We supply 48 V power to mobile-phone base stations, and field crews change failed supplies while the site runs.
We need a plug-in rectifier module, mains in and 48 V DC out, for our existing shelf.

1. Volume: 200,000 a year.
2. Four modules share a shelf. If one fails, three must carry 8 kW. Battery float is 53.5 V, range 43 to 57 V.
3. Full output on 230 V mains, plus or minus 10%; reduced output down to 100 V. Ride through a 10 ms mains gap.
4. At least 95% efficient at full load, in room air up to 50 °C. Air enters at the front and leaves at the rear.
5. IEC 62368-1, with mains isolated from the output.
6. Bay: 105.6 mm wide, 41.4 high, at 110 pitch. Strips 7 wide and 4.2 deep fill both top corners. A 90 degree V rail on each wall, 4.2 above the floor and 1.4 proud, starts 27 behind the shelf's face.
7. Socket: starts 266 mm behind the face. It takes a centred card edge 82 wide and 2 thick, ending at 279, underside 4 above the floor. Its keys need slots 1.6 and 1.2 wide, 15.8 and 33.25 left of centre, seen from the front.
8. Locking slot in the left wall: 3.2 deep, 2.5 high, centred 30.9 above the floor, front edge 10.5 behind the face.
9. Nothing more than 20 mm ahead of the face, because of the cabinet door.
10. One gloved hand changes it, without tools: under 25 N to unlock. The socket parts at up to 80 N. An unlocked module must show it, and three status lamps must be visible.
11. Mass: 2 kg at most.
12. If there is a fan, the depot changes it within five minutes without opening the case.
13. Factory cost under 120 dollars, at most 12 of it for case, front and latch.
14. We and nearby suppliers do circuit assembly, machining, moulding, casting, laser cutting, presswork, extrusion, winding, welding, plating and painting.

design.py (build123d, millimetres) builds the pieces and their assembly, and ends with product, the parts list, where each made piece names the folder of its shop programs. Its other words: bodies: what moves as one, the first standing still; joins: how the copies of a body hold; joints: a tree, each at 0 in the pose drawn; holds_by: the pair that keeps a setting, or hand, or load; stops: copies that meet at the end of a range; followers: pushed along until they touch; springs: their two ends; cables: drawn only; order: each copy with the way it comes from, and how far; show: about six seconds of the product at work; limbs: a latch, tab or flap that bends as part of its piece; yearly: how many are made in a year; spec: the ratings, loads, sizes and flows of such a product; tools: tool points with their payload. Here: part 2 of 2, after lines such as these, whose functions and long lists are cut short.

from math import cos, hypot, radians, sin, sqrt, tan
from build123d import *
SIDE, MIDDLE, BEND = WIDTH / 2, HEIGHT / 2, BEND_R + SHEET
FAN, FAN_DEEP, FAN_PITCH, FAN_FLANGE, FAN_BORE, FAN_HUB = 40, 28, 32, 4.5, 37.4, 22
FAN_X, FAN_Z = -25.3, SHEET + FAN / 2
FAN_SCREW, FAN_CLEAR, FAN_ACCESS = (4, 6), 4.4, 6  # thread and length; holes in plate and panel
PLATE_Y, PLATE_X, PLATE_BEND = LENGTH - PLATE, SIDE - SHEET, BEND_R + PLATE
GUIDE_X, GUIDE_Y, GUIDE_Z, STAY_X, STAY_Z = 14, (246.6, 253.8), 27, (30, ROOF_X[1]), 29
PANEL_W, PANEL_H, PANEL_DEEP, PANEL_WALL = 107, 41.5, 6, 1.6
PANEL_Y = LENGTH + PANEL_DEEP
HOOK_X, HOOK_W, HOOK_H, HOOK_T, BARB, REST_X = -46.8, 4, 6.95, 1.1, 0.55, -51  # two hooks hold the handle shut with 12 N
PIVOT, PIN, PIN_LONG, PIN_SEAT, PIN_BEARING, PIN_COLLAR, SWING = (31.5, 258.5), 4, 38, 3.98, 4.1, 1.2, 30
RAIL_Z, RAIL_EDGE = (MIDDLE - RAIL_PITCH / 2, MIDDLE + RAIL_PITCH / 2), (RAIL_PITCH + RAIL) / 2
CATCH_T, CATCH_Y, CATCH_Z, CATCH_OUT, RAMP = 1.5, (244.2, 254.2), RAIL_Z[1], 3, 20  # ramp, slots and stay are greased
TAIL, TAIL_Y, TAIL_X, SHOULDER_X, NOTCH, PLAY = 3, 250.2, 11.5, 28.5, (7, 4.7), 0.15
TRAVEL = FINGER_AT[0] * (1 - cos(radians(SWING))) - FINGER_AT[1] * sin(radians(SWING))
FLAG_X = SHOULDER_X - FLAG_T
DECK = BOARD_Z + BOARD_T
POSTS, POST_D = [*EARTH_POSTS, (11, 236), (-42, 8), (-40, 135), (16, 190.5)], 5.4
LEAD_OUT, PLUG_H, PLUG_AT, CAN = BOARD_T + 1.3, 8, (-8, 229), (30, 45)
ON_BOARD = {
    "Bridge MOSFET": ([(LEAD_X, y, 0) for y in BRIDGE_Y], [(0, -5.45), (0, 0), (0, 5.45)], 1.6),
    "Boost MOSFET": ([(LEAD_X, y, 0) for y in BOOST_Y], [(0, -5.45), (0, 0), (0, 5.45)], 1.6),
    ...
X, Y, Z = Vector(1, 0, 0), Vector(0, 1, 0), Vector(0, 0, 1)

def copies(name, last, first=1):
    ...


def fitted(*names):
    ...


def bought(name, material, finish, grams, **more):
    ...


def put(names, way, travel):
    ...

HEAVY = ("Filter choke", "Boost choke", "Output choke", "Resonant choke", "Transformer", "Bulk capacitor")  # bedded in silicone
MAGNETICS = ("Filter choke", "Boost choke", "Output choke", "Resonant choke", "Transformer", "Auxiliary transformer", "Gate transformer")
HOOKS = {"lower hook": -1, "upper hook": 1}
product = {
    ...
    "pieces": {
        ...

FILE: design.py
        "Device screw": {"bought": "ISO7045 M3x10"},
        "Long device screw": {"bought": "ISO7045 M3x12"},
        "Spring washer": bought("spring lock washer M3, DIN 127 B, 3.1 x 6.2 x 0.8", "spring steel", "zinc steel", 0.1),
        "Sink screw": bought("pan head cross-recess screw M3 x 8 with locking patch", "steel", "zinc steel", 0.8,
                             threads=[{"male": True, "d": 3, "pitch": 0.5, "from": [0, 0, 0], "to": [0, 0, -8]}]),

        "Fan screw": bought("thread-forming fan screw 4 x 6, pan head 5.6", "steel", "zinc steel", 0.8,
                            threads=[{"male": True, "d": FAN_SCREW[0], "pitch": -1.4, "from": [0, 0, 0], "to": [0, 0, -FAN_SCREW[1]]}]),
        "Pivot pin": {"bought": f"ISO2338 {PIN}x{PIN_LONG}"},
    },
    "bodies": {"case": [], "handle": ["Handle-1", "Pivot pin-1"], "catch": ["Catch-1", "Latch flag-1"], "rotor": ["Fan rotor-1"]},
    "joins": [
        *[[post, "Base-1", "press"] for post in copies("Standoff", len(POSTS))],  # clinched: the floor flows into a groove
        ["Pivot pin-1", "Handle-1", "press"],
        ["Base liner-1", "Base-1", "glue"], ["Cover liner-1", "Cover-1", "glue"], ["Label-1", "Cover-1", "glue"],  # self-adhesive
        *[[copy, "Main board-1", "solder"] for copy in fitted(*ON_BOARD) + copies("Busbar", 2)],
        *[[copy, "Main board-1", "glue"] for copy in fitted(*HEAVY)],
        ["Card header-1", "Primary control card-1", "solder"], ["Card header-2", "Secondary control card-1", "solder"],
    ],
    "joints": [
        {"name": "handle", "type": "hinge", "on": "case", "moves": "handle", "at": [*PIVOT, MIDDLE], "axis": [0, 0, -1], "range": [0, SWING],
         "holds_by": ["Front panel-1", "Handle-1"]},
        {"name": "catch", "type": "slide", "on": "case", "moves": "catch", "at": [SIDE, TAIL_Y, CATCH_Z], "axis": [-1, 0, 0], "range": [0, TRAVEL]},
        {"name": "fan", "type": "hinge", "on": "case", "moves": "rotor", "at": [FAN_X, PLATE_Y, FAN_Z], "axis": [0, 1, 0]},
    ],
    "stops": [{"joint": "handle", "at": 0, "between": ["Handle-1", "Front panel-1"]},
              {"joint": "handle", "at": SWING, "between": ["Handle-1", "Front plate-1"]}],
    "limbs": [{"name": name, "of": "Front panel-1", "at": [HOOK_X, PANEL_Y, MIDDLE + side * (RAIL_EDGE + 0.8)], "axis": [side, 0, 0], "range": [0, 6],
               "box": [[-HOOK_X - HOOK_W, MIDDLE + side * RAIL_EDGE - 2, PANEL_DEEP + 0.1], [-HOOK_X + HOOK_W, MIDDLE + side * RAIL_EDGE + 2, PANEL_DEEP + HOOK_H + 2]]}
              for name, side in HOOKS.items()],
    "followers": [{"joint": "catch", "between": ["Catch-1", "Handle-1"], "toward": -1},
                  *[{"joint": name, "between": [name, "Handle-1"], "toward": -1} for name in HOOKS]],
    "springs": [{"copy": "Catch spring-1", "from": ["case", [GUIDE_X, TAIL_Y, CATCH_Z]], "to": ["catch", [FLAG_X, TAIL_Y, CATCH_Z]]}],
    # The fan's wires have a loop, which lets it be lifted out and unplugged; their common sleeve is left off
    "cables": [{"d": 0.9, "finish": f"{colour} plastic", "through": [
        ["case", [PLUG_AT[0] + v / 2, PLATE_Y - FAN_DEEP, FAN_Z - 9], [0, -1, 2]],
        ["case", [PLUG_AT[0] + v / 2, PLUG_AT[1] + 1, FAN_Z + 11], [0, -1, 0]],
        ["case", [PLUG_AT[0], PLUG_AT[1] + v, DECK + PLUG_H], [0, 0, -1]]]}
        for colour, (_, v) in zip(("black", "red", "yellow", "blue"), ON_BOARD["Fan connector"][1])],
    "order": [
        {"put": ["Base-1"]},
        put(copies("Standoff", len(POSTS)), -Z, 10),
        put(["Base liner-1"], Z, 45),  # its sides fold in to pass the lips
        {"group": "primary sink", "steps": [
            {"put": ["Primary heat sink-1"]}, put(["Primary thermal pad-1"], X, 10),
            put(fitted("Bridge MOSFET", "Boost MOSFET", "Boost diode"), X, 15), put(copies("Spring washer", 12, 7), X, 15),
            put(copies("Long device screw", 4) + copies("Device screw", 2), X, 15)]},
        {"group": "secondary sink", "steps": [
            {"put": ["Secondary heat sink-1"]}, put(fitted("Rectifier MOSFET"), X, 15),
            put(copies("Spring washer", 16, 13), X, 15), put(copies("Device screw", 6, 3), X, 15)]},
        {"group": "primary card", "steps": [{"put": ["Primary control card-1"]}, put(["Card header-1"], X, 10)]},
        {"group": "secondary card", "steps": [{"put": ["Secondary control card-1"]}, put(["Card header-2"], X, 10)]},
        {"group": "board", "steps": [
            {"put": ["Main board-1"]}, put(copies("Busbar", 2), -Z, 10), put(fitted(*MAGNETICS, "Bulk capacitor", "Fan connector"), Z, 40),
            put(["@primary sink"], Z, 40), put(["@secondary sink"], Z, 40), put(copies("Sink screw", 4), -Z, 15),
            put(["@primary card"], Z, 40), put(["@secondary card"], Z, 40)]},
        {"put": ["@board"], "path": [[0, 0, 4.3], [0, 290, 0]]},  # fed in on a fork; any lift from 2.6 to 5.5 passes
        put(copies("Spring washer", len(POSTS)), Z, 45), put(copies("Board screw", len(POSTS)), Z, 45),
        {"group": "front", "steps": [
            {"put": ["Front plate-1"]}, put(["Light pipe-1"], Y, 15), put(["Front panel-1"], Y, 15), put(copies("Panel screw", 2), Y, 15),
            put(["Latch flag-1"], -Y, 30), put(["Catch spring-1"], -Y, 20), put(["Catch-1"], X, 45),
            put(["Handle-1"], Y, 30), put(["Pivot pin-1"], Z, 45)]},
        put(["@front"], Y, 45),
        put(copies("Case screw", 12, 11), -X, 10), put(copies("Case screw", 14, 13), X, 10), put(["Case screw-15"], -Z, 10),
        put(["Fan frame-1", "Fan rotor-1"], Z, 45), put(copies("Fan screw", 4), Y, 20),
        {"group": "cover", "steps": [{"put": ["Cover-1"]}, put(["Cover liner-1"], Y - Z, 60)]},
        put(["@cover"], Z, 45),
        put(copies("Case screw", 8), Z, 10), put(copies("Case screw", 10, 9), -Y, 25),
        put(["Label-1"], Z, 5),
    ],
    "show": [{"move": {"handle": SWING}, "seconds": 1.3}, {"move": {"handle": 0}, "seconds": 1}, {"light": True, "seconds": 0.7},
             {"move": {"fan": 2160}, "seconds": 3, "steady": True}],
    "spec": {
        "size": [None, PANEL_W, PANEL_H], "volts": 230, "watts": 3000,
        "mates": [["Fan frame-1", "fan 40"], ["Front plate-1", "fan 40 seat"]],
        "swap": {"pull": [0, 1, 0], "grip": "Handle-1", "release": "handle", "tools": False},
        "air": {"in": [0, 1, 0], "watts": 125, "rise": 20}, "amps": {"Busbar-1": 62.5, "Busbar-2": 62.5},
        "work": [{"drive": "handle", "by": "finger", "out": "catch", "travel": 3.5}],
        "loads": [{"joint": "handle", "newtons": 100}],
    },
}
